We have a rental firm that wants a ride-on floor scrubber that can also clean a hall by itself. It goes to warehouses and shops with a new driver every week, so it'll be bumped into racking and put away dirty. The parts that wear on the floor must come off by hand, without tools. We'd build 300 a year.

It should scrub at least 750 mm wide and get within 50 mm of a wall on one side. Carry at least 100 L of clean water and have room for 120 L of dirty. The driver can weigh up to 200 kg. It should do 5.5 km/h, take short 10% ramps with driver and full clean tank, and turn round in a 2.2 m aisle. One charge should last 3.5 hours of cleaning, with rated power no higher than 4 kW. To get through doors and into vans it must stay within 1,900 long, 1,250 wide and 1,650 high with everything fitted, even while turning, and weigh no more than 350 kg with empty tanks. It works on wet floors at 0 to 40 °C, protected to IP23. A stop button, or bumping into something ahead, must stop every powered motion without any software in between.

We're a sheet-metal and assembly shop. Big steel moulds are out at this volume, and a small team puts each machine together and wires it by hand, so keep the build in sensible sub-assemblies.

# The design

**Weight, ramps and aisles**

I start with the weight. At the 350 kg limit I have little to give away, and I aim for 320. Driver and 120 L of clean water bring that to about 640 kg. Someone will also refill the clean tank without draining the dirty one, so at rated fills the structure has to stand 318 + 200 + 260 = 778 kg.

On a 10% ramp, with 2% rolling resistance, 638 kg needs 638 × 9.81 × 0.12 = 750 N. Driving the front wheel would save a motor. I estimate that it carries two fifths of the weight, so it would need a grip of 0.30 on a floor that may be wet. Two driven rear wheels need 0.20. I drive the rear pair and steer the front one.

With tyres of 295 mm the ramp takes 750 × 0.1475 = 110 N m. Each gearmotor gives 60 N m rated and 150 peak, and turns the wheel at 700°/s, which is 1.8 m/s or 6.5 km/h. Spring brakes hold the machine when the power goes.

The aisle decides the steering angle. At 90° the machine turns about the middle of its rear axle. The front corner sweeps about 1,270 mm and the squeegee's end about 600, so it needs 1.9 m. Turning the standing front wheel, with 3.1 kN on a tread 76 wide, takes roughly 0.6 × 3,100 × 0.019 = 35 N m. The steering drive gives 60 through a 20:80 gear pair of module 2. The spindle runs in two taper roller bearings above a seal. Since the robot needs this motor anyway, the steering wheel works by wire, with a small motor for feel. No shaft has to pass through the column, and its upper half simply bolts on.

**Two discs beside a wall**

One disc of 750 mm has to fit between the front wheel and the drive box, which reaches 172 mm ahead of the rear axle. It would need a wheelbase of 750 + 110 + 172 = 1,032 mm before any clearance. That would bring the length in a turn to about 1,900, all that is allowed. Two standard 406 mm discs, staggered, fit a wheelbase of 900 and turn against each other, so their side pull largely cancels. Their bristles flare to 444 and their centres lie 416 apart across the machine. The path is 860 mm when new, and the tracks still overlap by 5 when the bristles have worn by 20.

The deck sits off to the right. Its bristles reach 475 mm from the centreline, and a ball roller on a guard beam ahead of it reaches 501, so the roller meets the wall before the deck does. I estimate the deck at 50 kg. At a friction of 0.35 and a mean radius of 0.16 m, each brush needs 245 × 0.35 × 0.16 = 14 N m, and its motor gives 24.

Vertical slides would lift the deck, but grit and detergent would get into them. I hang it on two parallel arms of 160 mm, in plastic bushes, with a screw actuator on the diagonal. At the bottom the actuator is 211 long from pin to pin and the arms are 90 apart, so it pulls 490 × 211 / 90 = 1,150 N of its 2,200. A slotted eye lets the deck float on the floor. The squeegee uses the same arms, brackets and actuator. It also swings 16° each way to trail through bends, and rolls 3.3° each way to follow the floor.

For the rental fleet, magnets hold the discs and a push pin knocks each one off. Two star knobs hold the squeegee in open slots, so a hard knock pulls it off and doesn't bend it. Knurled thumb screws hold its rubber blades and the strip brushes along the deck's skirts. On the side skirts they sit in the bends, so that no head stands out towards the wall. The skirts' screws have thin heads, because the front wheel passes 12 mm from the front skirt as it turns.

**Tanks that carry the machine's shape**

In 2 mm stainless, two tanks of about 2.9 and 3.4 m² would weigh 6.3 × 0.002 × 7,900 = 100 kg. In polyethylene, 9 and 6 mm thick, they come to about 44. The steel would put me over 350 kg, so both tanks are rotationally moulded, which needs no big steel moulds. The clean tank lies low over the frame, and the recovery tank stands on it and forms the body.

Polyethylene creeps under steady load. Twelve posts moulded through the clean tank therefore carry footboard, batteries and upper tank down to the frame, and rods through four of them tie the upper tank down. Screws below the water lines go into brass inserts in closed, welded bosses, so none of them opens into water.

The vacuum motor pulls up to 18 kPa. I estimate 12 MPa in the 9 mm wall, a lot for polyethylene over a warm shift. Its creep has to be worked out, and the wall proven by a suction test. The lid's 4 mm aluminium plate spans a mouth of 295 × 580: 0.61 × 0.018 × 295² / 4² = 60 MPa, against a yield of 160. A caged float ball shuts off the air when the tank is full. The shelf that carries the vacuum motor is stainless, too hard for plain clinch nuts, so its nuts are of hardened stainless steel.

**Frame and processes**

The frame is welded from 40 × 40 × 4 square tube. With 7.6 kN spread over 900 mm, two rails share 0.86 kN m, which gives about 90 MPa at the tie rods' holes, against 235. Plates are mostly laser-cut, and bent where that saves a weld. S355 goes where loads concentrate, as in the axle cheeks and lift arms. Lid, upper column and head are rotationally moulded too. The lower column's two panels are vacuum formed, and only small pieces such as lamp pods and console justify injection moulds. These processes ask for draft, even walls and generous radii.

**Power, stopping and wiring**

Motors and 24 V converter add up to 2 × 750 + 2 × 550 + 200 + 500 + 360 = 3,660 W. Two packs of 50.4 V and 40 Ah hold 4.03 kWh. Motors, packs, controllers, lidars, cameras, seat and wheels are bought.

The stop button and the bumper's safety edge open a safety relay. It cuts the contactor, the controllers' enable inputs and the supply of both actuators and the feedback motor, and the brakes set. The actuators' drivers stand only strokes of a few seconds and would overheat if held at their limit, so each has a thermal cut-out on the control board.

Cables drop through a moulded tunnel in the clean tank, follow the rails and climb inside the column. The battery cover is cut back by 15 mm where the controllers' power cables turn down past it, since a straight edge would pass one of them at 0.5 mm. The vacuum lead's grommet reaches through the tank's wall and on through the steel shelf behind it.

**Building and servicing**

The order is frame, steering, rear drives, deck and squeegee carrier, then column frame, bumper and guard beam. The two tanks go on from above, then batteries, lid and seat. The upper column arrives complete, the panels close the lower one, and squeegee and brushes come last. In service the seat tips up 70° over the batteries, the lid opens 65°, and both tanks drain through hoses at the back.

**Check against the brief**

- Scrubbing width: met, 860 mm new and 837 worn, for 750 asked.
- Wall: 26 mm new and 37 worn, of 50 allowed, by geometry. The squeegee's end rollers reach 548 mm, so the wall has to push it round by about 13° of its 16. To be tested.
- Water: met, 120 L clean and 140 L dirty, for 100 and 120.
- Driver of 200 kg: met at rest in the frame's rails, about 96 of 235 MPa with the clean tank brim-full; their fatigue at the holes to be worked out, axle cheeks, seat and hinges to be tested.
- Speed: met, 6.5 km/h for 5.5. Ramp: met on torque, 110 of 120 N m rated with 120 L; filled to the brim, the clean tank takes 171 L and the ramp needs all 120, with 300 at peak in reserve for a short one. Grip on wet floors to be tested.
- Aisle: met, 1.9 of 2.2 m.
- Size: met, within 1,715 × 1,120 × 1,475 with the squeegee straight, and about 1,770 long with it swung, against 1,900 × 1,250 × 1,650.
- Mass: met, 318 of 350 kg.
- Rated power: met, 3.66 of 4 kW by nameplate.
- Run time: missed at full load, by estimate. 3.5 hours allow 1,150 W on average. Vacuum at full power and brushes under the deck's full weight take about 1,080, and rolling at 5.5 km/h another 190, which leaves 3.2 hours before losses, the squeegee's drag and the 24 V electronics. With the vacuum turned down it is to be tested. The packs must grow past 1,270 W × 3.5 h = 4.45 kWh by whatever losses, drag and electronics draw. The bay is full, so that takes denser cells in cases of the same size, which I have yet to find, and part of the 32 kg I have left.
- IP23 and 0 to 40 °C: to be tested, above all the controllers, which shed their heat through a 2 mm steel cover.
- Stop without software: met for the button. Missed in part for bumps: the safety edge is about 550 mm wide and 31 high, so an obstacle that meets the front wheel, the guard beam, the deck, the column or its head first doesn't press it. Safety edges in series with this one must guard all of these and the clean tank from ahead; how to sense a knock on the squeegee's ends has to be worked out.
- Wear parts off by hand: met for brushes and squeegee. Magnets hold the disc brushes, star knobs the squeegee, and thumb screws its blades and the strip brushes. The front strip's screws are reached from the left with the front wheel turned square, which leaves about 50 mm for a hand. The tyres wear too but need tools; if the buyer counts them, which I have to ask, the wheels need a hand-worked fixing.
- Cleaning by itself: not shown. Sensors, computer and drives are in the model; the navigation software has to be written and tested.
- Knocks from racking: not shown. The forces on bumper, guard beam and column have to be worked out.
- Build: met. No injection-moulded piece is over 300 mm long, and tanks, deck, column, lid and seat come as sub-assemblies.

Some weak spots must still be changed before release. The suction hose must stretch by 12% at full swing, so it needs more length. The head's screws pull across a gap of 0.35 mm a side, which shims must fill. The controllers need locating pins, and the steering housing's screws, which sit close to a wall, a wider flange. The full switch's grommet ends 2 mm short of the vacuum shelf's far side, so its lead runs bare past that steel edge and may chafe to a short: it needs one 13 mm deep. None of these changes is drawn yet.

The larger packs, the further safety edges and the sensing at the squeegee's ends aren't in the model that follows. They all hold up its release.

design.py (build123d, millimetres) builds the pieces and their assembly, and ends with product, the parts list, where each made piece names the folder of its shop programs. Its other words: bodies: what moves as one, the first standing still; joins: how the copies of a body hold; joints: a tree, each at 0 in the pose drawn; stops: copies that meet at the end of a range; loops: pins that close a linkage; couples: gears, screws, belts and cables; rolls: how it runs on the floor; cables: drawn only; order: each copy with the way it comes from, and how far; show: about six seconds of the product at work; along: threaded on before the wire is fixed; carries: the load of its use; yearly: how many are made in a year; spec: the ratings, loads, sizes and flows of such a product; drives: what moves each axis; tools: tool points with their payload; tolerances: datums, sizes and fits that matter, by piece. Part 1 of 6:

FILE: design.py
"""Ride-on autonomous floor scrubber. x runs rearward from the rear axle, the left side is -y."""
import math
from functools import cache
from typing import NamedTuple

from build123d import *

X, Y, Z = Vector(1, 0, 0), Vector(0, 1, 0), Vector(0, 0, 1)
SIDES = (-1, 1)
CLEAR = {2.9: 3.2, 3: 3.4, 4: 4.5, 4.8: 5.5, 5: 5.5, 6: 6.6, 8: 9, 10: 11, 12: 13.5}  # clearance holes, ISO 273
PITCH = {3: 0.5, 4: 0.7, 5: 0.8, 6: 1, 8: 1.25, 10: 1.5, 12: 1.75, 16: 2}
PILOT = {2.9: 2.2, 4.8: 3.6}  # for thread-forming screws


def sin(a): return math.sin(math.radians(a))
def cos(a): return math.cos(math.radians(a))
def tan(a): return math.tan(math.radians(a))


# ---------------------------------------------------------------- sketches and features

def outline(points, inset=0.0):
    """A face through corners (x, y) or (x, y, radius), drawn smaller all round by inset."""
    area = sum(a[0] * b[1] - b[0] * a[1] for a, b in zip(points, [*points[1:], points[0]]))
    points = list(points) if area > 0 else list(points)[::-1]
    corners = []
    for before, here, after in zip([points[-1], *points], points, [*points[1:], points[0]]):
        at = Vector(here[:2])
        a, b = (at - Vector(before[:2])).normalized(), (Vector(after[:2]) - at).normalized()
        turn = math.atan2(a.cross(b).Z, a.dot(b))
        at += Z.cross(a + b) * (inset / (1 + a.dot(b)))
        r = here[2] - math.copysign(1, turn) * inset if len(here) > 2 and here[2] else 0
        run = max(r, 0) * abs(math.tan(turn / 2))
        corners.append((at - a * run, a, at + b * run))
    edges = []
    for (start, way, end), (following, _, _) in zip(corners, [*corners[1:], corners[0]]):
        if (end - start).length > 1e-6:
            edges.append(Edge.make_tangent_arc(start, way, end))
        if (following - end).length > 1e-6:
            edges.append(Edge.make_line(end, following))
    return Face(Wire(edges))


def oblong(x0, x1, y0, y1, r=0):
    return [(x0, y0, r), (x1, y0, r), (x1, y1, r), (x0, y1, r)]


def mirrored(half):
    """The corners of one side, and the same across y = 0."""
    return [*half, *((x, -y, *r) for x, y, *r in half[::-1] if y)]


def across(half):
    """The same across x = 0."""
    return [*half, *((-x, y, *r) for x, y, *r in half[::-1] if x)]


def flat(z): return Plane.XY.offset(z)  # sketch in x, y
def side(y): return Plane.XZ.offset(-y)  # sketch in x, z
def front(x): return Plane.YZ.offset(x)  # sketch in y, z


def prism(planes, points, start, end, edge=0.0, inset=0.0):
    """The outline extruded from planes(start) to planes(end) with rounded edges, smaller all round by inset."""
    start, end = min(start, end) + inset, max(start, end) - inset
    first, last = planes(start), planes(end)
    body = Solid.extrude(first * (points if isinstance(points, Face) else outline(points, inset)), last.origin - first.origin)
    return body.fillet(edge - inset, body.edges().filter_by(first)) if edge > max(inset, 0) else body


def block(x0, x1, y0, y1, z0, z1, r=0):
    return prism(flat, oblong(x0, x1, y0, y1, r), z0, z1)


def rod(d, start, way, length):
    return Solid.make_cylinder(d / 2, length, Plane(origin=start, z_dir=way))


def tapered(*sections):
    """A straight loft through faces."""
    return Solid.make_loft([face.outer_wire() for face in sections], ruled=True)


def drafted(points, start, end, inset=0.0, angle=1):
    """The outline drawn from one height to another, narrowing by the draft."""
    return tapered(flat(start) * outline(points, inset), flat(end) * outline(points, inset + abs(end - start) * tan(angle)))


def sharp(part, old=(), over=30):
    """The edges, other than the old ones, at which the skin turns by more than so many degrees."""
    beside = {}
    for face in part.faces():
        for edge in face.edges():
            beside.setdefault(edge, []).append(face)
    return [e for e, f in beside.items() if e not in old and len(f) == 2 and f[0].normal_at(e @ 0.5).dot(f[1].normal_at(e @ 0.5)) < cos(over)]


def blend(builder, tool, radius, mode=Mode.SUBTRACT):
    """Cuts or adds a body, and rounds the edges where it meets the skin."""
    old = set(builder.part.edges())
    add(tool, mode=mode, clean=False)
    builder.part = Part([builder.part.solid().fillet(radius, sharp(builder.part, old))])


def dimple(plane, points, depth, wall=0.0, slope=28, gather=0.0):
    """A shallow recess with sloping sides in a moulded face whose normal is the plane's z."""
    grow = wall * (tan(slope / 2) + gather)
    return tapered(plane.offset(-wall - depth) * outline(points, depth / tan(slope) - grow), plane.offset(1 - wall) * outline(points, -1 / tan(slope) - grow))


def turned(profile):
    """A body of revolution about z, from corners (r, z)."""
    with BuildPart() as p:
        with BuildSketch(Plane.XZ):
            add(outline(profile))
        revolve(axis=Axis.Z)
    return p.part


def strip(line, t, r=0):
    """The section of a bent sheet: one face runs along the line, the metal lies to its left. A corner (x, y, r) has an inner radius of its own."""
    at = [Vector(c[:2]) for c in line]
    ways = [(b - a).normalized() for a, b in zip(at, at[1:])]
    near, far = [], []
    for corner, here, a, b in zip(line, at, [ways[0], *ways], [*ways, ways[-1]]):
        turn, inner = a.cross(b).Z, corner[2] if len(corner) > 2 else r
        there = here + Z.cross(a + b) * (t / (1 + a.dot(b)))
        near.append((here.X, here.Y, (inner + t * (turn > 0)) * (abs(turn) > 1e-9)))
        far.append((there.X, there.Y, (inner + t * (turn < 0)) * (abs(turn) > 1e-9)))
    return near + far[::-1]


def bow(centre, r0, r1, half):
    """Part of a ring about (centre, 0), half degrees to each side of +x."""
    arcs = [Edge.make_three_point_arc(*((centre + r * cos(a), r * sin(a)) for a in (-half, 0, half))) for r in (r0, r1)]
    return Face(Wire([*arcs, *(Edge.make_line(arcs[0] @ k, arcs[1] @ k) for k in (0, 1))]))


def hose(d, wall, path, r):
    """A hose along straight runs between the points, with bends of radius r."""
    with BuildPart() as p:
        with BuildLine() as line:
            FilletPolyline(*path, radius=r)
        with BuildSketch(Plane(origin=path[0], z_dir=Vector(path[1]) - Vector(path[0]))):
            Circle(d / 2)
            if wall:
                Circle(d / 2 - wall, mode=Mode.SUBTRACT)
        sweep(path=line.wire())
    return p.part


def facing(at, way, x_dir=None):
    return Plane(origin=at, z_dir=way, x_dir=x_dir).location


def circle(n, d, start=0, centre=(0, 0)):
    return [(centre[0] + d / 2 * cos(start + k * 360 / n), centre[1] + d / 2 * sin(start + k * 360 / n)) for k in range(n)]


class Hole(NamedTuple):
    at: Vector
    along: Vector
    d: float
    depth: float
    tap: float = 0  # depth of the thread, which is drawn at its major diameter
    pitch: float = 0
    reamed: bool = False
    blind: bool = False
    sunk: float = 0  # diameter of a 90 degree countersink


def holes(spots, along, d, depth, **more):
    return [Hole(Vector(at), Vector(along), d, depth, **more) for at in spots]


def drill(*lists):
    """Takes the holes out of the piece that is being built."""
    tools = []
    for hole in sum(lists, []):
        core = (hole.d - hole.pitch) / 2
        tip = [(core, hole.depth), (0, hole.depth + core / tan(59))]
        tools.append(facing(hole.at, hole.along) * turned([(0, -1), (hole.d / 2, -1), *([(hole.d / 2, hole.tap), (core, hole.tap)] if hole.tap else []), *tip]) if hole.blind
                     else facing(hole.at, hole.along) * turned([(0, -1), (hole.sunk / 2 + 1, -1), (core, hole.sunk / 2 - core), (core, hole.depth + 1), (0, hole.depth + 1)]) if hole.sunk
                     else rod(hole.d, hole.at - hole.along, hole.along, hole.depth + 2))
    add(tools, mode=Mode.SUBTRACT, clean=False)


def drilled(blank, hole_list):
    with BuildPart() as p:
        add(blank)
        drill(hole_list)
    return p.part


class Screws(NamedTuple):
    """Screws of one size: where each head bears, and the way that it looks."""
    standard: str
    d: float
    length: float
    spots: list

    @property
    def bought(self): return f"{self.standard} {'' if self.standard == 'TAPPING' else 'M'}{self.d}x{self.length}" + " with nylon patch" * self.standard.startswith("ISO")
    @property
    def part(self): return make_screw(self.standard, self.d, self.length)
    def places(self, under=0): return [facing(Vector(at) - way * under, way) for at, way in self.spots]
    def holes(self, d, under, depth, **more): return [Hole(Vector(at) - way * under, -way, d, depth, **more) for at, way in self.spots]
    def clear(self, depth, under=0): return self.holes(CLEAR[self.d], under, depth)
    def tapped(self, under, depth): return self.holes(self.d, under, depth, tap=depth, pitch=PITCH[self.d])
    def blind(self, under, tap): return self.holes(self.d, under, tap + 3 * PITCH[self.d], tap=tap, pitch=PITCH[self.d], blind=True)
    def pilot(self, under, depth): return self.holes(PILOT[self.d], under, depth)
    def seats(self, under): return [(self.d, at) for at in self.places(under)]  # of the inserts or rivet nuts that they go into
    def only(self, *which): return self._replace(spots=[self.spots[k] for k in which])
    def within(self, place):
        """As a piece at that place has them."""
        return self._replace(spots=[((q := place.inverse() * facing(at, way)).position, q.z_axis.direction) for at, way in self.spots])


def local(place, *points): return [(place * Pos(point)).position for point in points]


def looking(way, spots, place=Location()):
    return [((q := place * facing(at, way)).position, q.z_axis.direction) for at in spots]


def screws_on(places, standard, d, length, spots, seat, way=Z):
    """The same screws on each of several copies."""
    return Screws(standard, d, length, [spot for at in places for spot in looking(way, [(x, y, seat) for x, y in spots], at)])


class Fitting(NamedTuple):
    """Units that thread-forming screws hold on a moulded wall, each over a hole for its lead. On a tank, the screws go into blind inserts."""
    places: list
    spots: list
    lead: float
    on_tank: bool = False

    @property
    def screws(self): return screws_on(self.places, *(("ISO7380", 3, 10) if self.on_tank else ("TAPPING", 2.9, 13)), self.spots, FITTING_FOOT)
    def wall_holes(self, wall): return self.screws.pilot(FITTING_FOOT, wall) + [Hole(at.position, -at.z_axis.direction, self.lead, wall) for at in self.places]
    def own_holes(self): return holes([(x, y, 0) for x, y in self.spots], Z, CLEAR[self.screws.d], FITTING_FOOT) + holes([(x, y, FITTING_FOOT + 1) for x, y in self.spots], Z, 6.2, 16)


def pair(x): return [(-x, 0), (x, 0)]
def sunk_holes(seats, sizes, wall): return [Hole(at.position, -at.z_axis.direction, sizes[d][0], wall, sunk=sizes[d][1]) for d, at in seats]
def corners(x, y): return [(a * x, b * y) for a in SIDES for b in SIDES]


def plaque(length, width, high, r, edge=1.0):
    """A unit's case, with a rounded rim."""
    body = block(-length / 2, length / 2, -width / 2, width / 2, 0, high, r)
    return body.fillet(edge, body.edges().group_by(Axis.Z)[-1])


def threads(hole_list):
    return [{"male": False, "d": h.d, "pitch": h.pitch, "from": list(h.at), "to": list(h.at + h.along * h.tap)} for h in hole_list if h.tap]


def stud(d, pitch, start, end):
    return [{"male": True, "d": d, "pitch": pitch, "from": list(start), "to": list(end)}]


def socket(d, pitch, start, end):
    return [{**stud(d, pitch, start, end)[0], "male": False}]


def hexagon(flats, z0, z1):
    return prism(flat, circle(6, flats / cos(30)), z0, z1)


KEYWAY_DEPTH = {5: 2.3, 8: 3.3}  # by the key's width


def keyway(d, w, z0, z1):
    """A hub's keyway, or the key that stands out of a shaft, to DIN 6885."""
    return block(0, d / 2 + KEYWAY_DEPTH[w], -w / 2, w / 2, z0, z1)


# ---------------------------------------------------------------- standard parts

HEADS = {"ISO4762": {4: (7, 4, 3), 5: (8.5, 5, 4), 6: (10, 6, 5), 8: (13, 8, 6), 10: (16, 10, 8), 12: (18, 12, 10)},  # diameter, height, key
         "ISO7380": {3: (5.7, 1.65, 2), 4: (7.6, 2.2, 2.5), 5: (9.5, 2.75, 3), 6: (10.5, 3.3, 4), 8: (14, 4.4, 5), 10: (17.5, 5.5, 6)},
         "TAPPING": {2.9: (5.5, 2.4, 2), 4.8: (9.1, 4, 3.5)}}
INSERTS = {3: (5, 7, 9), 6: (9, 11, 14), 8: (12, 12, 15)}  # blind: outside, depth of the thread, length
WELD_BOSSES, BOSS_END, MELT = {3: (8, 12), 6: (14, 22), 8: (18, 26)}, 3, 0.08  # the closed plastic round an insert: hole, countersunk head; its end; how far it melts into the hole
RIVET_NUTS, RIVET_GRIP = {6: (9, 12, 13, 15), 8: (11, 14, 16, 17)}, 6.2  # countersunk, as set: hole, head, the collar that folds behind the wall, length
FITTING_FOOT = 4
NUTS = {5: (8, 4.7, 6.2), 6: (10, 5.2, 7), 8: (13, 6.8, 9.2), 10: (16, 8.4, 11.4)}  # ISO 7040: flats, hexagon, height


@cache
def make_screw(standard, d, length):
    head, high, key = HEADS[standard][d]
    crown = {"ISO4762": [(0.5, 0.9), (0.45, 1)], "ISO7380": [(0.5, 0.15), (0.45, 0.45), (0.27, 1)], "TAPPING": [(0.5, 0.58), (0.33, 1)]}[standard]
    point = [(0.1 * d, -length), (d / 2, 0.8 * d - length)] if standard == "TAPPING" else [(d / 2 - 0.45, -length), (d / 2, 0.45 - length)]
    with BuildPart() as p:
        add(turned([(0, -length), *point, (d / 2, 0), (head / 2, 0), *((f * head, g * high) for f, g in crown), (0, high)]))
        add(hexagon(key * 0.9 if standard == "ISO7380" else key, high * 0.45, high + 1), mode=Mode.SUBTRACT)
    return p.part


@cache
def make_nut(d):
    flats, low, high = NUTS[d]
    with BuildPart() as p:
        add([hexagon(flats, 0, low), rod(0.88 * flats, (0, 0, low), Z, high - low)])
        drill(holes([(0, 0, 0)], Z, d, high))
    return p.part


@cache
def make_insert(d):
    outside, deep, length = INSERTS[d]
    return turned([(d / 2, 0), (outside / 2, 0), (outside / 2, -length), (0, -length), (0, -deep), (d / 2, -deep)])


@cache
def make_weld_boss(d):
    """Spun into a countersunk hole, it welds all round its cone and lies flush."""
    (outside, deep, length), (hole, head) = INSERTS[d], (size + MELT for size in WELD_BOSSES[d])
    return turned([(outside / 2, 0), (head / 2, 0), (hole / 2, (hole - head) / 2), (hole / 2, -length - BOSS_END, 2), (0, -length - BOSS_END), (0, -length), (outside / 2, -length)])


@cache
def make_rivet_nut(d):
    hole, head, collar, length = RIVET_NUTS[d]
    r, back = hole / 2, -RIVET_GRIP - 1.8
    return turned([(d / 2 + 0.5, 0), (head / 2, 0), (r, r - head / 2), (r, -RIVET_GRIP), (collar / 2, -RIVET_GRIP, 0.8), (collar / 2, back, 0.8), (r, back), (r, -length), (d / 2, -length), (d / 2, back), (d / 2 + 0.5, back)])


@cache
def make_standoff(d, flats, length, tail):
    with BuildPart() as p:
        add([hexagon(flats, 0, length), rod(d, (0, 0, 0), -Z, tail)])
        add(rod(d, (0, 0, length), -Z, 2 * d), mode=Mode.SUBTRACT)
    return p.part


@cache
def make_panel_nut(d, flats, high=5):
    with BuildPart() as p:
        add(hexagon(flats, 0, high))
        drill(holes([(0, 0, 0)], Z, d, high))
    return p.part


@cache
def make_ring(bore, d, z0, z1):
    """A washer, spacer, insert or bearing ring."""
    return turned(oblong(bore / 2, d / 2, z0, z1))


@cache
def make_bush(bore, d, length, flange, t):
    return turned([(bore / 2 + 0.02, t), (flange / 2, t), (flange / 2, 0), (d / 2, 0), (d / 2, t - length), (bore / 2 + 0.02, t - length)])


GROMMET_D, MEDIUM_GROMMET_D, LARGE_GROMMET_D, CLINCH_D = 12, 24, 34, 8.7  # their holes
END_WASHER_T, WHEEL_WASHER_T, WASHER_T = 5, 6, 1.6


@cache
def make_grommet(d, bore, deep=10):
    r = d / 2 + 0.25
    return turned([(bore / 2, 1.5), (d / 2 + 2.5, 1.5), (d / 2 + 2.5, 0), (r, 0), (r, 1 - deep), (r - 0.6, -deep), (bore / 2, -deep)])


def make_clinch_nut(): return turned([(3, 4), (5.5, 4), (5.5, 0), (CLINCH_D / 2, 0), (CLINCH_D / 2, -0.9), (3, -0.9)])


SHOULDERS = {8: (6, 11, 13, 5.5, 4), 10: (8, 13, 16, 7, 5), 12: (10, 16, 18, 9, 6), 20: (16, 22, 30, 14, 10)}  # ISO 7379: thread, its length, head, its height, key


@cache
def make_shoulder_screw(d, length):
    m, thread, head, high, key = SHOULDERS[d]
    r = d / 2 - 0.02
    with BuildPart() as p:
        add(turned([(0, -thread), (m / 2, -thread), (m / 2, 0), (r, 0), (r, length), (head / 2, length), (head / 2, length + high), (0, length + high)]))
        add(hexagon(key, length + high / 2, length + high), mode=Mode.SUBTRACT)
    return p.part


@cache
def make_thumb_screw(length, neck=0):
    """M5, with a knurled head that stands on a neck or lies flat."""
    return turned([(0, -length), (2.05, -length), (2.5, 0.45 - length), (2.5, 0), *([(5, 0), (5, neck)] if neck else []), (10, neck), (10, neck + 4, 0.5), (0, neck + 4)])


@cache
def make_star_knob(length):
    """Five lobes, with an M8 stud, or with a through bush if it has no length."""
    with BuildPart() as p:
        add(prism(flat, [(x, y, 3 + k % 2 * 2) for k, a in enumerate(range(0, 360, 36)) for x, y in circle(1, 22 if k % 2 else 46, a)], 13, 26))
        add(rod(14, (0, 0, 0), Z, 13))
        add(rod(8, (0, 0, 0), -Z, length)) if length else drill(holes([(0, 0, 0)], Z, 8, 26))
    return p.part


# ---------------------------------------------------------------- main sizes

WHEELBASE = 900
REAR_D, REAR_W, REAR_OUT = 295, 90, 385  # rear tyres, and their outer faces
FRONT_D, FRONT_W = 220, 76
AXLE_Z, FRONT_Z = REAR_D / 2, FRONT_D / 2
TANK_WALL, BODY_WALL = 6, 9  # the recovery tank's wall bears the full suction of 18 kPa at 12 MPa
CORE_DRAFT = 2  # on all that a moulding shrinks onto
BASE_LOW, BASE_CREASE, BASE_TOP, BASE_STEP = 262, 437, 495, 385
BASE_HALF, BASE_NOSE, BASE_TAIL, BASE_TUCK = 396, -1105, 372, 46
BODY_HALF, BODY_FRONT, BODY_TAIL = 389, -572, 362
SEAT_BED, SHOULDER, BODY_TOP, BODY_STEP_X = 806, 828, 925, -45
COLUMN_HALF, COLUMN_SEAM, COLUMN_BACK, COLUMN_JOINT = 146, -1045, -944, 792
TONGUE_HALF, NOTCH_TOP = 70, 833  # the lower column reaches into a notch of the upper one
BRUSHES = [(-440, -163), (-602, 253)]  # their tracks overlap by 28 when new and by 5 when worn out
STEP_LINE = [(100, BASE_TOP), (172, BASE_STEP)]  # where the two tanks step down together
HOSE_Y, HOSE_X, GROOVE_D = (-205, -20, 195), 372, 54  # grooves in the back
TUNNEL, TUNNEL_D = (-434, 30), 58  # cable way through the clean-water tank
EXHAUST, EXHAUST_D = (52, -90), 40  # the vacuum motor blows down through both tanks
# Posts moulded through the clean-water tank stand footboard, batteries and recovery tank on the frame; rods through four of them tie the recovery tank down
TIE_POSTS = [(x, s * 85) for x in (-544, -102) for s in SIDES]
TANK_POSTS, TANK_POST_D = TIE_POSTS + [(x, s * y) for x, y in ((-770, 160), (-680, 85), (-204, 140), (0, 222)) for s in SIDES], 32
FLANK_X, FLANK_Z, TRENCH_IN, TRENCH_OUT = -475, 460, 165, 340  # the flank sensors; dry trenches in the tank's top take their leads to the battery bay
DRAIN_X = 285  # both tanks drain through their floors
BAY_FRONT, BAY_REAR, BAY_HALF = -520, -140, 210  # the battery bay under the seat, at its mouth
BAY = oblong(BAY_FRONT, BAY_REAR, -BAY_HALF, BAY_HALF, 40)
FILL_TILT = 22
FILL = Plane(origin=(-262, -320, 519), x_dir=X, z_dir=(0, -sin(FILL_TILT), cos(FILL_TILT)))


# ---------------------------------------------------------------- moulded bodies; w gives the room inside a wall of that thickness

BASE_PLAN = mirrored([(BASE_NOSE, 348, 195), (-560, BASE_HALF, 1500), (BASE_TAIL, BASE_HALF, 165)])
ARCH_R, ARCH_IN = 172, 278
# Room for the brush drives and their lift
DECK_WELL = [(-498, -228, 55), (-372, -228, 55), (-372, -76, 30), (-150, -60, 50), (-150, 60, 50), (-380, 100, 80), (-528, 318, 60), (-668, 318, 60), (-668, 186, 60), (-498, 186, 50)]
STEERING_WELL = oblong(-1200, -790, -118, 118, 70)
SQUEEGEE_WELL = oblong(-10, 318, -150, 150, 45)
DRAIN_POCKET, DRAIN_POCKET_LOW = oblong(DRAIN_X - 38, 460, HOSE_Y[1] - 38, HOSE_Y[1] + 38, 36), 327  # takes the dirty water's elbow and hose


def core(plan, mouth, floor, edge, w):
    """A pocket that has its plan at the mouth and narrows toward its rounded floor."""
    way = math.copysign(1, floor - mouth)
    body = drafted(plan, mouth - 30 * way, floor + w * way, -w - 30 * tan(CORE_DRAFT), CORE_DRAFT)
    return body.fillet(edge + w, body.edges().group_by(Axis.Z)[-1 if way > 0 else 0])


def post(at, d, w):
    """A tube through the clean-water tank, with its waist where the mould parts."""
    r = lambda z: d / 2 + w + abs(z - BASE_CREASE) * tan(CORE_DRAFT)
    return Pos(*at, 0) * turned([(0, 240), *((r(z), z) for z in (240, BASE_CREASE, 510)), (0, 510)])


def hose_groove(y, low, high, w):
    return prism(flat, oblong(HOSE_X - GROOVE_D / 2, HOSE_X + 90, y - GROOVE_D / 2, y + GROOVE_D / 2, 15), low, high, 14, -w)


# The clean-water tank's rated 120 L stand at a height of 426; brim-full it takes 171
@cache
def base_body(w=0):
    low, (top, foot) = BASE_LOW + w, STEP_LINE
    tuck = BASE_TUCK * (BASE_CREASE - low) / (BASE_CREASE - BASE_LOW)
    with BuildPart() as skirt:  # tucked under from the nose to the wheel arches
        add(tapered(flat(low) * outline(BASE_PLAN, w + tuck), flat(BASE_CREASE) * outline(BASE_PLAN, w)))
        with BuildPart() as haunch:
            add(prism(flat, outline(BASE_PLAN, w), low, BASE_CREASE))
            split(bisect_by=front(-400))
            for s in SIDES:
                a, b, c = Vector(-212, s * BASE_HALF, BASE_CREASE), Vector(-60, s * BASE_HALF, BASE_LOW), Vector(-215, s * (BASE_HALF - BASE_TUCK), BASE_LOW)
                split(bisect_by=Plane(origin=a, z_dir=(b - a).cross(c - a) * -s).offset(w), keep=Keep.TOP)
    with BuildPart() as p:
        add(skirt.part)
        add(prism(flat, outline(BASE_PLAN, w), BASE_CREASE, BASE_TOP - w))
        add(prism(side, [(-1300, BASE_TOP), (*top, 24), (*foot, 45), (500, BASE_STEP), (500, 600), (-1300, 600)], -500, 500, inset=-w), mode=Mode.SUBTRACT)
        rim = sharp(p.part)
        fillet([e for e in rim if e.center().Z > low + 1], 13 - w)
        fillet([e for e in sharp(p.part) if e.center().Z < low + 1], 22 - w)
        for s in SIDES:
            blend(p, facing((0, 0, AXLE_Z), s * Y, -Z) * turned([(0, ARCH_IN - w), (ARCH_R + w, ARCH_IN - w, 16 + w), (ARCH_R + w, 500), (0, 500)]), 12 - w)
            add(facing((0, 0, AXLE_Z), s * Y, -Z) * turned([(0, BASE_HALF - 16 - w / cos(20)), (ARCH_R - 4, BASE_HALF - 16 - w / cos(20)), (ARCH_R + 51, BASE_HALF + 4 - w / cos(20)), (ARCH_R + 51, 450), (0, 450)]), mode=Mode.SUBTRACT)  # its flare
        blend(p, prism(flat, oblong(-1200, COLUMN_BACK + 8, -COLUMN_HALF - 3, COLUMN_HALF + 3, 30), 200, 600, inset=-w), 10 - w)
        for plan, roof, edge in ((STEERING_WELL, 440, 20), (DECK_WELL, 378, 18), (SQUEEGEE_WELL, 304, 18)):
            blend(p, core(plan, BASE_LOW, roof, edge, w), 10 - w)
        for tubes in ([post(at, TANK_POST_D, w) for at in TANK_POSTS], [post(TUNNEL, TUNNEL_D, w), post(EXHAUST, EXHAUST_D + 6, w)]):
            old = set(p.part.edges())
            add(tubes, mode=Mode.SUBTRACT, clean=False)
            fillet(sharp(p.part, old), 10 - w)
        for s in SIDES:
            blend(p, core(oblong(FLANK_X - 18, FLANK_X + 18, s * TRENCH_IN, s * TRENCH_OUT, 14), BASE_TOP, 442, 8, w), 10 - w)
        for y in HOSE_Y[::2]:
            blend(p, hose_groove(y, 150, 600, w), 10 - w)
        blend(p, core(DRAIN_POCKET, BASE_STEP, DRAIN_POCKET_LOW, 16, w), 10 - w)
        blend(p, FILL.location * prism(flat, oblong(-72, 100, -50, 50, 26), -70, 0, 10, w), 8 + w, Mode.ADD)
    return p.part


BODY_PLAN = mirrored([(BODY_FRONT, BODY_HALF, 55), (BODY_TAIL, BODY_HALF, 165)])
FILL_RECESS = [(-357, 400), (-357, 682, 22), (-220, 682, 22), (-34, 400)]
POCKET_IN, POCKET_RIBS = -278, (-400, -290)
POCKET = oblong(-530, -190, -354, POCKET_IN, 28)  # a tray beside the seat
REAR_PANELS = [oblong(-162, -63, 802, 960, 20), oblong(23, 152, 736, 960, 20)]  # recesses between the hoses; they run out into the rim
LABEL, LABEL_DEEP = across([(178, 748, 12), (262, 850)]), 2
DIAGONAL = [(68, BASE_TOP), (-136, SHOULDER)]  # the flanks step out behind this line
FLANK_LABEL = [(-182, 794, 12), (-130, 794, 12), (40, 516, 12), (-12, 516, 12)]  # a recess ahead of that line
SCOOP_X = 280
SCOOP = [(170, 490, 18), (380, 490, 18), (480, 340, 18), (270, 340, 18)]  # hand holds in the rear corners; they run out at the bottom
FLANK_TAPER = 6.5 / 820  # ahead of the diagonal
EAR_Y, EAR_BED = 338, 892  # the ledges that the lid's pods lie over
BODY_RIM, BODY_EDGE = 15, 13  # radii of the outline and of the recesses' edges
GATHER = 0.1  # the powder gathers in inside corners, by this share of the wall


def flank_step(s, w):
    """What is cut from a flank ahead of the diagonal."""
    foot, head = (Vector(x, s * BODY_HALF, z) for x, z in DIAGONAL)
    ramp = Plane(foot, (head - foot).cross(Y), (head - foot) * -s).location * prism(flat, outline([(900, -10), (18, -10), (-14, 2), (-14, 20), (900, 20)], -w), 400 * s, -700 * s)
    return ramp & prism(flat, [(-560, s * (BODY_HALF + 0.5)), (260, s * (BODY_HALF + 0.5 - 820 * FLANK_TAPER)), (260, s * 420), (-560, s * 420)], 300, 1000, inset=-w)


@cache
def tank_body(w=0):
    (top, foot), less = STEP_LINE, w * (1 - GATHER)
    profile = [(-700, BASE_TOP), (top[0] + 2, top[1], 27), (foot[0] + 2, foot[1], 42), (500, BASE_STEP), (500, BODY_TOP), (BODY_STEP_X, BODY_TOP, 16), (BODY_STEP_X, SHOULDER, 16), (-700, SHOULDER)]
    with BuildPart() as p:
        add(prism(flat, BODY_PLAN, 360, 950, inset=w))
        add([flank_step(s, w) for s in SIDES], mode=Mode.SUBTRACT)
        for proud, radius in ((True, 18 - w), (False, 8 + w)):
            fillet([e for e in sharp(p.part, over=10) if abs((e % 0.5).Z) > 0.5 and (abs(e.center().Y) > BODY_HALF - w - 1) == proud], radius)
        blend(p, prism(side, profile, -500, 500, inset=w), BODY_RIM - less, Mode.INTERSECT)
        trough = tapered(flat(SEAT_BED) * outline(oblong(-700, -95, -226, 226, 30), -w * tan(25)), flat(SEAT_BED + 50) * outline(oblong(-700, -95, -226, 226, 30), -50 / tan(50) - w * tan(25))).moved(Pos(0, 0, -w))
        blend(p, trough.fillet(10 + w, trough.edges().group_by(Axis.Z)[0]), BODY_EDGE - less)
        blend(p, drafted(BAY, SEAT_BED + 60, 440, -w - 60 * tan(CORE_DRAFT), CORE_DRAFT), BODY_EDGE - less)
        blend(p, prism(flat, POCKET, 735, 900, 16, -w), BODY_EDGE - less)
        blend(p, prism(side, FILL_RECESS, -500, -244, 16, -w), BODY_EDGE - less)
        for s in SIDES:
            blend(p, prism(side, [(-150, EAR_BED), (135, EAR_BED, 24), (215, 1000), (-150, 1000)], s * EAR_Y, s * 500, 10, -w), BODY_EDGE - less)
        for y in HOSE_Y:
            blend(p, hose_groove(y, 300, 890, w), BODY_EDGE - less)
        for s in SIDES:
            blend(p, prism(side, SCOOP, s * 349, s * 500, 6, -w).rotate(Axis((SCOOP_X, s * 349, 0), Z), -s * 33), 12 - less)
        add(dimple(Plane((BODY_FRONT, 0, 0), -Y, -X), LABEL, LABEL_DEEP, w, gather=GATHER), mode=Mode.SUBTRACT)
        add([dimple(front(BODY_TAIL), panel, LABEL_DEEP, w, gather=GATHER) for panel in REAR_PANELS], mode=Mode.SUBTRACT, clean=False)
        for s in SIDES:
            flank = Plane((0, s * (BODY_HALF - 4), 0), (1, -s * FLANK_TAPER, 0), (FLANK_TAPER, s, 0))
            add(dimple(flank, [(x, -s * z, r) for x, z, r in FLANK_LABEL], 1, w, gather=GATHER), mode=Mode.SUBTRACT, clean=False)
        add([dimple(Plane((0, POCKET_IN, 0), -X, Y), oblong(-x - 18, 18 - x, 700, 812, 16), 3, -w, gather=GATHER) for x in POCKET_RIBS], clean=False)
    return p.part


COLUMN_WALL, HEAD_WALL, LID_WALL = 6, 4, 6
SLAB_HALF, SLAB_LEAN, SCREEN_LEAN, WHEEL_TILT, NECK_LOW = 140, 18, 23, 18, 856
SLAB = Plane(origin=(-1168, 0, 1404), x_dir=(-sin(SLAB_LEAN), 0, cos(SLAB_LEAN)), z_dir=(-cos(SLAB_LEAN), 0, -sin(SLAB_LEAN)))  # front face, x up along it
SCREEN = Plane(origin=(-1084, 0, 1316), x_dir=(sin(SCREEN_LEAN), 0, -cos(SCREEN_LEAN)), z_dir=(cos(SCREEN_LEAN), 0, sin(SCREEN_LEAN)))
CONSOLE = Plane(origin=(-912, 0, 1166), x_dir=(cos(WHEEL_TILT), 0, -sin(WHEEL_TILT)), z_dir=(sin(WHEEL_TILT), 0, cos(WHEEL_TILT)))  # z is the steering wheel's axis
CAMERA_X, CAMERA_Z = -1050, 1094


def on(plane, u, n=0, r=0):
    """A corner of a side view, u along the plane and n above it."""
    at = plane.from_local_coords((u, 0, n))
    return at.X, at.Z, r


# The trunk behind the slab: height at the console's x, tilt, widest place and rear end along the section, half width, fullness
TRUNK = [(NECK_LOW, 0, -140, -24, 122, 3.3), (900, 2, -128, -12, 120, 3.3), (945, 5, -116, 0, 118, 3.3), (990, 8, -110, 11, 117, 3.4), (1030, 11, -116, 22, 117, 3.6), (1064, 13.5, -128, 34, 118, 4),
         (1092, 15.5, -140, 50, 121, 4.4), (1114, 17, -150, 69, 125, 4.9), (1132, WHEEL_TILT, -158, 86, 129, 5.3), (1149, WHEEL_TILT, -165, 94, 130, 5.5), (CONSOLE.origin.Z, WHEEL_TILT, -171, 93, 129, 5.5)]


def trunk_section(z, tilt, widest, rear, half, full):
    plane = Plane(origin=(CONSOLE.origin.X, 0, z), x_dir=(cos(tilt), 0, -sin(tilt)), z_dir=(sin(tilt), 0, cos(tilt)))
    ways = [(cos(a), sin(a)) for a in range(-90, 91, 9)]
    return [plane.from_local_coords((widest + (rear - widest) * c / k, half * s / k)) for c, s in ways for k in [(abs(c) ** full + abs(s) ** full) ** (1 / full)]]


def flowing(bows, w=0):
    """A smooth loft through bows of points, each closed by a straight line; with w, the room inside such a wall."""
    wires = []
    for k, bow in enumerate(bows):
        below, above, points = bows[max(k - 1, 0)], bows[min(k + 1, len(bows) - 1)], []
        for j, at in enumerate(bow):
            out = (bow[min(j + 1, len(bow) - 1)] - bow[max(j - 1, 0)]).cross(above[j] - below[j]).normalized()
            if k in (0, len(bows) - 1):  # the ends stay flat
                square = (bow[len(bow) // 2] - bow[0]).cross(bow[-1] - bow[0]).normalized() * (1 if k else -1)
                out = (out + square) / (1 + out.dot(square))
            points.append(at - out * w)
        wires.append(Wire([Edge.make_spline(points, parameters=list(range(len(points)))), Edge.make_line(points[-1], points[0])]))
    return Solid.make_loft(wires)


@cache
def column_body(w=0):
    slab = [(-1100, COLUMN_JOINT - 20), (-1044, COLUMN_JOINT - 20), (-984, 1000, 120), on(SCREEN, 140, 0, 120), on(SCREEN, -110, 0, 18), on(SLAB, 0, 0, 18), on(SLAB, -428, 0, 150)]
    with BuildPart() as trunk:
        add(flowing([trunk_section(*row) for row in TRUNK], w))
        fillet([e for e in sharp(trunk.part) if (e @ 0.5).X > -960], 12 - w)
    with BuildPart() as p:
        add(prism(side, slab, -200, 200, inset=w))
        add(prism(front, across([(SLAB_HALF, COLUMN_JOINT, 30), (SLAB_HALF, 1500)]), -1300, -900, inset=w), mode=Mode.INTERSECT)
        fillet(sharp(p.part), 15 - w)
        blend(p, prism(front, oblong(-TONGUE_HALF - 2, TONGUE_HALF + 2, 700, NOTCH_TOP, 10), -1200, -1000, inset=-w), 9 - w)
        blend(p, trunk.part, 8 + w, Mode.ADD)
        blend(p, prism(front, oblong(-76, 76, 990, 1116, 22), -1200, CAMERA_X, 8, -w), 9 - w)
    return p.part


HEAD_HALF, HEAD_DEEP, HEAD_LENGTH, BROW_TILT = 106, 58, 240, 47
BROW = Plane(origin=(-1198, 0, 1447), x_dir=(cos(BROW_TILT), 0, sin(BROW_TILT)), z_dir=(-sin(BROW_TILT), 0, cos(BROW_TILT)))  # carries the 3D lidar


@cache
def head_body(w=0):
    profile = [on(SLAB, -HEAD_LENGTH, 0, 12), on(SLAB, 1, 0, 12), on(SLAB, 1, -46, 12), on(BROW, 46, 0, 11), on(BROW, -57, 0, 50), on(SLAB, 8 - HEAD_LENGTH, HEAD_DEEP - 4, 14)]
    return prism(side, profile, -HEAD_HALF, HEAD_HALF, 9, w)


LID_LOW, LID_TOP, LID_SIDE, LID_REAR = 931, 969, 334, 345
SEAL_W, LID_PLATE_T = 14, 4


def mouth(more=0):
    """The recovery tank's opening, or an outline so much larger."""
    return oblong(5 - more, 300 + more, -290 - more, 290 + more, 90 + more)


@cache
def lid_body(w=0):
    with BuildPart() as p:
        add(prism(flat, mirrored([(BODY_STEP_X, LID_SIDE, 16), (170, LID_SIDE, 14), (174, 370, 14), (LID_REAR, 370, 150)]), LID_LOW, LID_TOP, 11, w))
        add(dimple(Plane((0, 0, LID_LOW), X, -Z), mouth(SEAL_W + LID_PLATE_T + 2), LID_PLATE_T, w, 45), mode=Mode.SUBTRACT)
    return p.part


PANEL_WALL = 3
NOSE_X, PANEL_TOP = -1132, 790


@cache
def nose_body(w=0):
    """The lower column's front panel, with the nose."""
    profile = [(-1000, 230), (-1088, 230), (-1120, 300, 120), (NOSE_X, 368, 150), (NOSE_X, 451, 8), (-1104, 473, 8), (-1104, 700, 400), (-1096, 786, 100), (-1076, 860), (-1000, 860)]
    face = lambda half, more: outline(across([(half, 200), (half, PANEL_TOP + more, 24), (TONGUE_HALF + more, PANEL_TOP + more, 4), (TONGUE_HALF + more, NOTCH_TOP - 4.5 + more, 10)]), w)
    with BuildPart() as p:
        add(prism(side, profile, -200, 200, inset=w))
        add(tapered(front(-1200) * face(COLUMN_HALF - 8, -3), front(-990) * face(COLUMN_HALF + 3, 2)), mode=Mode.INTERSECT)
        fillet([e for e in sharp(p.part) if e.center().X < -1070 and (abs(e.center().Y) > 100 or e.center().Z > 700)], 8 - w)
        add(dimple(Plane((NOSE_X, 0, 0), -Y, -X), oblong(-32, 32, 378, 418, 12), 9, w, 60), mode=Mode.SUBTRACT)
    return p.part


BACK_PLAN = mirrored([(-1100, COLUMN_HALF + 3), (-1008, COLUMN_HALF - 2, 60), (COLUMN_BACK, 88, 40)])


@cache
def back_body(w=0):
    with BuildPart() as p:
        add(prism(flat, BACK_PLAN, 450, 900, inset=w))
        add(dimple(front(COLUMN_BACK), oblong(-48, 48, 694, 738, 6), 1.5, w), mode=Mode.SUBTRACT)  # for the rating plate
    return p.part


# ---------------------------------------------------------------- seat, as bought

SEAT_LOW = 848
# Rows along each pad: place, half width, and the levels of its back, of the bolsters, of the seams beside them and of the middle
CUSHION = [(-600, 120, 906, 926, 922, 924), (-600, 176, 874, 956, 946, 958), (-584, 214, SEAT_LOW, 968, 950, 970), (-535, 232, SEAT_LOW, 976, 948, 972), (-470, 246, SEAT_LOW, 988, 942, 960),
           (-380, 252, SEAT_LOW, 990, 934, 936), (-290, 246, SEAT_LOW, 980, 932, 936), (-213, 234, SEAT_LOW, 960, 938, 942)]
BACKREST = [(975, 216, -92, -204, -164, -168), (1040, 229, -84, -234, -170, -176), (1115, 231, -84, -248, -170, -178), (1190, 222, -88, -234, -164, -174), (1240, 207, -91, -214, -160, -172), (1255, 201, -92, -208, -156, -156)]
HEADREST = [BACKREST[-1], (1268, 197, -93, -204, -162, -174), (1305, 182, -96, -192, -168, -178), (1345, 160, -98, -180, -168, -176), (1379, 134, -102, -170, -164, -168), (1379, 70, -126, -142, -140, -140)]


def cover_panels(place, half, back, bolster, seam, middle):
    """Control points across a pad, panel by panel."""
    level = lambda f: back + (bolster - back) * f
    flank = [(0.72, back), (1.03, back), (1.03, level(0.5)), (1.01, level(0.96)), (0.87, level(0.97))]
    roll = [flank[-1], (0.78, level(1.08)), (0.6, (3 * bolster + 2 * seam) / 5), (0.46, seam)]
    panels = [[(-0.72, back), (0.72, back)], flank, roll, [(0.46, seam), (0.4, middle), (0, middle), (-0.4, middle), (-0.46, seam)], *([(-f, h) for f, h in panel[::-1]] for panel in (roll, flank))]
    return [[(place, f * half, h) for f, h in panel] for panel in panels]


def upholstered(point, *runs):
    """A pad whose panels swell between their seams."""
    nets = [[cover_panels(*(a + (b - a) * k / 3 for a, b in zip(row, following))) for row, following in zip(rows, rows[1:]) for k in range(3)] + [cover_panels(*rows[-1])] for rows in runs]
    faces = [Face.make_bezier_surface([[point(*at) for at in section[k]] for section in net]) for net in nets for k in range(6)]
    ends = [Face(Wire([Edge.make_bezier(*(point(*at) for at in panel)) for panel in section])) for section in (nets[0][0], nets[-1][-1])]
    with BuildPart() as p:
        add(Solid(Shell(faces + ends)).fix())
    return p.part


def make_seat_cushion(): return upholstered(lambda x, y, z: (x, y, z), CUSHION)
def make_backrest(): return upholstered(lambda z, y, x: (x, y, z), BACKREST, HEADREST)


# ---------------------------------------------------------------- frame: welded tube and plate

TUBE, TUBE_WALL, TUBE_R = 40, 4, 6
FRAME_LOW, FRAME_Z = BASE_LOW - TUBE, BASE_LOW - TUBE / 2
CROSS_X, CROSS_HALF, RAIL_Y, TAIL_Y = (-770, -204, 0), 268, 85, 190
LONG_RAIL, SHORT_RAIL = (b - a - TUBE for a, b in zip(CROSS_X, CROSS_X[1:]))
CROSS_AT = [Pos(x, 0, FRAME_Z) * Rot(0, 0, 90) for x in CROSS_X]
LONG_RAIL_AT = [Pos((CROSS_X[0] + CROSS_X[1]) / 2, s * RAIL_Y, FRAME_Z) for s in SIDES]
SHORT_RAIL_AT = [Pos(x, s * y, FRAME_Z) for x, y in ((CROSS_X[1] / 2, RAIL_Y), ((TUBE + SHORT_RAIL) / 2, TAIL_Y)) for s in SIDES]
BASE_SCREWS = Screws("ISO4762", 8, 50, looking(-Z, [(x, s * y, FRAME_LOW) for x, y in ((CROSS_X[0], 232), (CROSS_X[1], 232), ((TUBE + SHORT_RAIL) / 2, TAIL_Y)) for s in SIDES]))
CROSS_HOLES, RAIL_HOLES = BASE_SCREWS.only(0, 1).within(CROSS_AT[0]).clear(TUBE), BASE_SCREWS.only(4).within(SHORT_RAIL_AT[2]).clear(TUBE)
TANK_ROD_END = FRAME_LOW - 16
TANK_RODS = Screws("ROD", 8, 300, looking(-Z, [(x, y, TANK_ROD_END) for x, y in TIE_POSTS]))
LONG_RAIL_HOLES = TANK_RODS.only(0).within(LONG_RAIL_AT[0]).clear(TUBE, FRAME_LOW - TANK_ROD_END)


def frame_tube(length, hole_list):
    with BuildPart() as p:
        with BuildSketch(Plane.YZ):
            RectangleRounded(TUBE, TUBE, TUBE_R)
            RectangleRounded(TUBE - 2 * TUBE_WALL, TUBE - 2 * TUBE_WALL, TUBE_R - TUBE_WALL, mode=Mode.SUBTRACT)
        extrude(amount=length / 2, both=True)
        drill(hole_list)
    return p.part


def make_long_rail(): return frame_tube(LONG_RAIL, LONG_RAIL_HOLES)
def make_short_rail(): return frame_tube(SHORT_RAIL, RAIL_HOLES)
def make_cross_member(): return frame_tube(2 * CROSS_HALF, CROSS_HOLES)


STEER_X, STEER_LOW, STEER_HALF, SIDE_T = -WHEELBASE, BASE_LOW - 10, 172, 8
HOUSING_SCREWS = Screws("ISO4762", 8, 20, looking(Z, [(x, y, BASE_LOW + 10) for x, y in circle(4, 92, 45, (STEER_X, 0))]))
FOOT_SCREWS = Screws("ISO4762", 8, 20, looking(-Z, [(x, s * 80, STEER_LOW) for x in (-1020, -986) for s in SIDES]))
CABLE_GATE = [(-820, s * 96) for s in SIDES]
# The column's foot is slid in the slots until the gears have their backlash; the holes for two dowels are then reamed through both plates
FOOT_SLOT, DOWELS = 1.5, [(-1003, s * 52, STEER_LOW) for s in SIDES]
STEERING_PLATE_HOLES = HOUSING_SCREWS.tapped(10, 10) + holes(DOWELS, Z, 6, 10, reamed=True)


def make_steering_plate():
    with BuildPart() as p:
        add(block(-1040, CROSS_X[0] - TUBE / 2, -STEER_HALF, STEER_HALF, STEER_LOW, BASE_LOW))
        r = CLEAR[8] / 2
        add([Pos(at) * block(-r - FOOT_SLOT, r + FOOT_SLOT, -r, r, -1, 11, r) for at, way in FOOT_SCREWS.spots], mode=Mode.SUBTRACT)
        drill(holes([(STEER_X, 0, STEER_LOW)], Z, 66.5, 10), STEERING_PLATE_HOLES, holes([(x, y, STEER_LOW) for x, y in CABLE_GATE], Z, LARGE_GROMMET_D, 10))
    return p.part


SIDE_OUT, BEAM_FOOT_T = STEER_HALF + SIDE_T, 8
SIDE_PLATE_AT = [Pos(0, y, 0) for y in (-SIDE_OUT, STEER_HALF)]
BUMPER_SCREWS = Screws("ISO7380", 8, 12, [(Vector(x, s * (SIDE_OUT + 4), 228), s * Y) for s in SIDES for x in (-1022, -984)])
BEAM_SCREWS = Screws("ISO7380", 8, 16, looking(Y, [(x, SIDE_OUT + BEAM_FOOT_T, 173) for x in (-898, -866)]))
SIDE_WAY = (-880, 236)
SIDE_PLATE_HOLES = BUMPER_SCREWS.only(2, 3).within(SIDE_PLATE_AT[1]).tapped(4, SIDE_T) + BEAM_SCREWS.within(SIDE_PLATE_AT[1]).tapped(BEAM_FOOT_T, SIDE_T)


def make_side_plate():
    end = CROSS_X[0] - TUBE / 2
    with BuildPart() as p:
        add(prism(side, [(-1040, BASE_LOW), (-1040, 208, 6), (-968, 208, 6), (-968, 186, 6), (-935, 160, 10), (-845, 160, 10), (-836, 200, 10), (end, FRAME_LOW), (end, BASE_LOW)], 0, SIDE_T))
        drill(holes([(SIDE_WAY[0], 0, SIDE_WAY[1])], Y, GROMMET_D, SIDE_T), SIDE_PLATE_HOLES)
    return p.part


CHEEK_T, AXLE_COVER_T, BOX_FRONT, BOX_LOW = 8, 2, -172, 78
CHEEK_IN = CROSS_HALF - CHEEK_T
CHEEK_AT = [Pos(0, y, 0) for y in (-CROSS_HALF, CHEEK_IN)]
DRIVE_AT = [facing((0, s * CHEEK_IN, AXLE_Z), s * Y, Z) for s in SIDES]  # the gearmotors' flanges, z outward
DRIVE_SCREWS = Screws("ISO4762", 10, 25, [spot for at in DRIVE_AT for spot in looking(Z, [(x, y, CHEEK_T) for x, y in circle(4, 108, 45)], at)])
BOX_SCREWS = Screws("ISO7380", 6, 10, [(Vector(-148, s * (CROSS_HALF + AXLE_COVER_T), z), s * Y) for s in SIDES for z in (96, 180)])
CHEEK_HOLES = BOX_SCREWS.only(2, 3).within(CHEEK_AT[1]).tapped(AXLE_COVER_T, CHEEK_T)


def make_axle_cheek():
    nose = CROSS_X[1] - TUBE / 2
    with BuildPart() as p:
        add(prism(side, [(nose, FRAME_LOW), (nose, 202, 4), (BOX_FRONT + 3, 202, 8), (BOX_FRONT + 3, BOX_LOW, 6), (72, BOX_LOW, 45), (72, FRAME_LOW)], 0, CHEEK_T))
        drill(holes([(0, 0, AXLE_Z)], Y, 80.5, CHEEK_T), DRIVE_SCREWS.only(4, 5, 6, 7).within(CHEEK_AT[1]).clear(CHEEK_T), CHEEK_HOLES)
    return p.part


GUSSET_X, GUSSET_T = 66, 6
GUSSET_AT = [Pos(GUSSET_X + GUSSET_T / 2, 0, 0) * Rot(0, 0, a) for a in (180, 0)]

def make_axle_gusset():
    """It takes the wheel's tilting moment from the cheek into the tail rail."""
    rail, low = TAIL_Y - TUBE / 2, 126
    with BuildPart() as p:
        add(prism(front, [(CHEEK_IN, FRAME_LOW), (rail, FRAME_LOW), (rail, FRAME_LOW - 12, 4), (CHEEK_IN - 12, low, 4), (CHEEK_IN, low)], -GUSSET_T / 2, GUSSET_T / 2))
    return p.part


CONTROLLER_AT = [facing((BOX_FRONT + AXLE_COVER_T, y, 138), X, Y) for y in (-170, 0, 170)]
CONTROLLER_SCREWS = screws_on(CONTROLLER_AT, "ISO7380", 5, 8, corners(73, 38), -AXLE_COVER_T, -Z)
CONTROLLER_HOLES = CONTROLLER_SCREWS.only(0, 1, 2, 3).within(CONTROLLER_AT[0]).tapped(AXLE_COVER_T, 7)


def make_axle_cover():
    half = CROSS_HALF + AXLE_COVER_T
    with BuildPart() as p:
        add(prism(flat, strip([(-134, half), (BOX_FRONT, half), (BOX_FRONT, -half), (-134, -half)], AXLE_COVER_T, 2), BOX_LOW + 2, 196))
        drill(BOX_SCREWS.clear(AXLE_COVER_T), CONTROLLER_SCREWS.clear(AXLE_COVER_T))
    return p.part


def make_motor_controller():
    """Its base lies on the axle cover, which carries its heat away."""
    with BuildPart() as p:
        add([block(-82, 82, -48, 48, 0, 8, 6), block(-66, 66, -46, 46, 8, 42, 8), block(-56, 56, -20, 20, 42, 54, 4)])
        drill(CONTROLLER_HOLES)
    return p.part


# ---------------------------------------------------------------- rear drive

DRIVE_LENGTH, WHEEL_SEAT, WHEEL_END, AXLE_D = 188, 50, 97, 30  # along the axle from the flange
DRIVE_HOLES = DRIVE_SCREWS.only(0, 1, 2, 3).within(DRIVE_AT[0]).tapped(CHEEK_T, 19)
WHEEL_SCREWS = Screws("ISO4762", 12, 25, [spot for at in DRIVE_AT for spot in looking(Z, [(0, 0, WHEEL_END + WHEEL_WASHER_T)], at)])
WHEEL_FACE = REAR_OUT - CHEEK_IN
RIM_R = 126


def make_traction_motor():
    """Planetary gearbox, brushless motor, brake and encoder in one housing."""
    with BuildPart() as p:
        add(turned([(22, 44), (22, -20), (0, -20), (0, -DRIVE_LENGTH), (40, -DRIVE_LENGTH), (40, -172), (52, -172), (52, -146), (59, -146), (59, -70), (56, -70), (56, -22), (64, -22), (64, 0), (40, 0), (40, 12), (36, 16), (36, 44)]))
        drill(DRIVE_HOLES)
    return p.part


def make_traction_shaft():
    with BuildPart() as p:
        add(turned([(0, -19.9), (21.95, -19.9), (21.95, WHEEL_SEAT), (AXLE_D / 2, WHEEL_SEAT), (AXLE_D / 2, WHEEL_END - 1), (0, WHEEL_END - 1)]))
        add(keyway(AXLE_D - 0.6, 8, WHEEL_SEAT + 3, WHEEL_END - 4))
        drill(holes([(0, 0, WHEEL_END - 1)], -Z, 12, 26))
    return p.part


def make_rear_rim():
    f = WHEEL_FACE
    with BuildPart() as p:
        add(turned([(AXLE_D / 2, WHEEL_SEAT), (30, WHEEL_SEAT), (34, f - 28, 6), (112, f - 22, 6), (118, f - REAR_W), (RIM_R, f - REAR_W), (RIM_R, f, 2), (118, f, 2), (113, f - 9, 6), (52, f - 12, 20), (36, f - 3, 4), (25, f - 3), (25, f - 9), (26, f - 9), (26, f - 14), (25, f - 14), (25, WHEEL_END), (AXLE_D / 2, WHEEL_END)]))
        petal = outline([(44, -7, 5), (44, 7, 5), (100, 36, 10), (108, 0, 60), (100, -36, 10)])
        add([Rot(0, 0, a) * prism(flat, petal, f - 17, f) for a in range(36, 360, 72)], mode=Mode.SUBTRACT)
        add(keyway(AXLE_D, 8, WHEEL_SEAT, WHEEL_END), mode=Mode.SUBTRACT)
    return p.part


def make_rear_tyre():
    f, r = WHEEL_FACE, REAR_D / 2
    with BuildPart() as p:
        add(turned([(RIM_R, f - REAR_W), (r, f - REAR_W, 6), (r, f, 6), (RIM_R, f)]))
        mid = f - REAR_W / 2
        grooves = [prism(front, [(24, mid + s * 3), (18, mid + s * 3), (-3, mid + s * 46), (3, mid + s * 46)], r - 4.5, r + 2) for s in SIDES]
        add([Rot(0, 0, a + 6 * k) * groove for a in range(0, 360, 12) for k, groove in enumerate(grooves)], mode=Mode.SUBTRACT)
    return p.part


def make_hub_cap():
    f = WHEEL_FACE
    return turned([(0, f + 1), (28, f + 1, 2), (28, f - 3), (24.9, f - 3), (24.9, f - 9.05), (25.4, f - 9.4), (24.6, f - 13), (23.4, f - 13), (23.4, f - 2), (0, f - 2)])


# ---------------------------------------------------------------- steering

STEER_AT = Pos(STEER_X, 0, 0)
CROWN_LOW, CROWN_TOP, LEG_IN, LEG_T = 226, 236, 50, 8
TAPER_BORE, TAPER_D, TAPER_W, TAPER_CUP, TAPER_SEAT = 30, 55, 17, 13, 54.95  # bearing 32006, and its seat
HOUSING_TOP, GEAR_LOW, GEAR_TOP, GEAR_HUB_TOP, GEAR_BORE = 330, 336, 352, 374, 25
TAPER_AT = [facing((STEER_X, 0, BASE_LOW + TAPER_W), -Z), facing((STEER_X, 0, HOUSING_TOP - TAPER_W), Z)]
MODULE, GEAR_TEETH, PINION_TEETH, BACKLASH, PINION_BORE = 2, 80, 20, 0.25, 14
PINION_X = STEER_X - MODULE * (GEAR_TEETH + PINION_TEETH) / 2
PINION_AT = Pos(PINION_X, 0, 0)
GEAR_AT = STEER_AT * Rot(0, 0, 180 / GEAR_TEETH)
SHELF_LOW, SHELF_TOP = 362, 367
GEAR_SCREW = Screws("ISO4762", 10, 20, looking(Z, [(STEER_X, 0, GEAR_HUB_TOP + END_WASHER_T)]))
PINION_SCREW = Screws("ISO4762", 6, 12, looking(-Z, [(PINION_X, 0, GEAR_LOW - 1 - WASHER_T)]))
STEER_MOTOR_SCREWS = Screws("ISO4762", 5, 12, looking(-Z, [(x, y, SHELF_LOW) for x, y in circle(4, 52, 45, (PINION_X, 0))]))
SPINDLE_PROFILE = [(0, CROWN_LOW), (15, CROWN_LOW), (15, CROWN_TOP), (20, CROWN_TOP), (20, BASE_LOW - 1), (19, BASE_LOW), (TAPER_BORE / 2, BASE_LOW), (TAPER_BORE / 2, HOUSING_TOP - 1.5), (TAPER_BORE / 2 - 0.5, HOUSING_TOP - 1),
                   (GEAR_BORE / 2, HOUSING_TOP - 1), (GEAR_BORE / 2, GEAR_HUB_TOP - 1), (GEAR_BORE / 2 - 0.5, GEAR_HUB_TOP - 0.5), (0, GEAR_HUB_TOP - 0.5)]
SPINDLE_HOLES = GEAR_SCREW.within(GEAR_AT).blind(END_WASHER_T + 0.5, 19)
KEY_W, KEY_LOW, KEY_TOP, KEY_FLOOR = 8, 334, 370, GEAR_BORE / 2 - 4  # DIN 6885 A 8 x 7 x 36: 114 MPa on its flank at the drive's peak


def make_spindle():
    with BuildPart() as p:
        add(turned(SPINDLE_PROFILE))
        add(prism(front, oblong(-KEY_W / 2, KEY_W / 2, KEY_LOW, KEY_TOP, KEY_W / 2), KEY_FLOOR, 20), mode=Mode.SUBTRACT)
        drill(SPINDLE_HOLES)
    return p.part


def make_key():
    with BuildPart() as p:
        add(prism(front, oblong(-KEY_W / 2, KEY_W / 2, KEY_LOW, KEY_TOP, KEY_W / 2), KEY_FLOOR, KEY_FLOOR + 7))
    return p.part
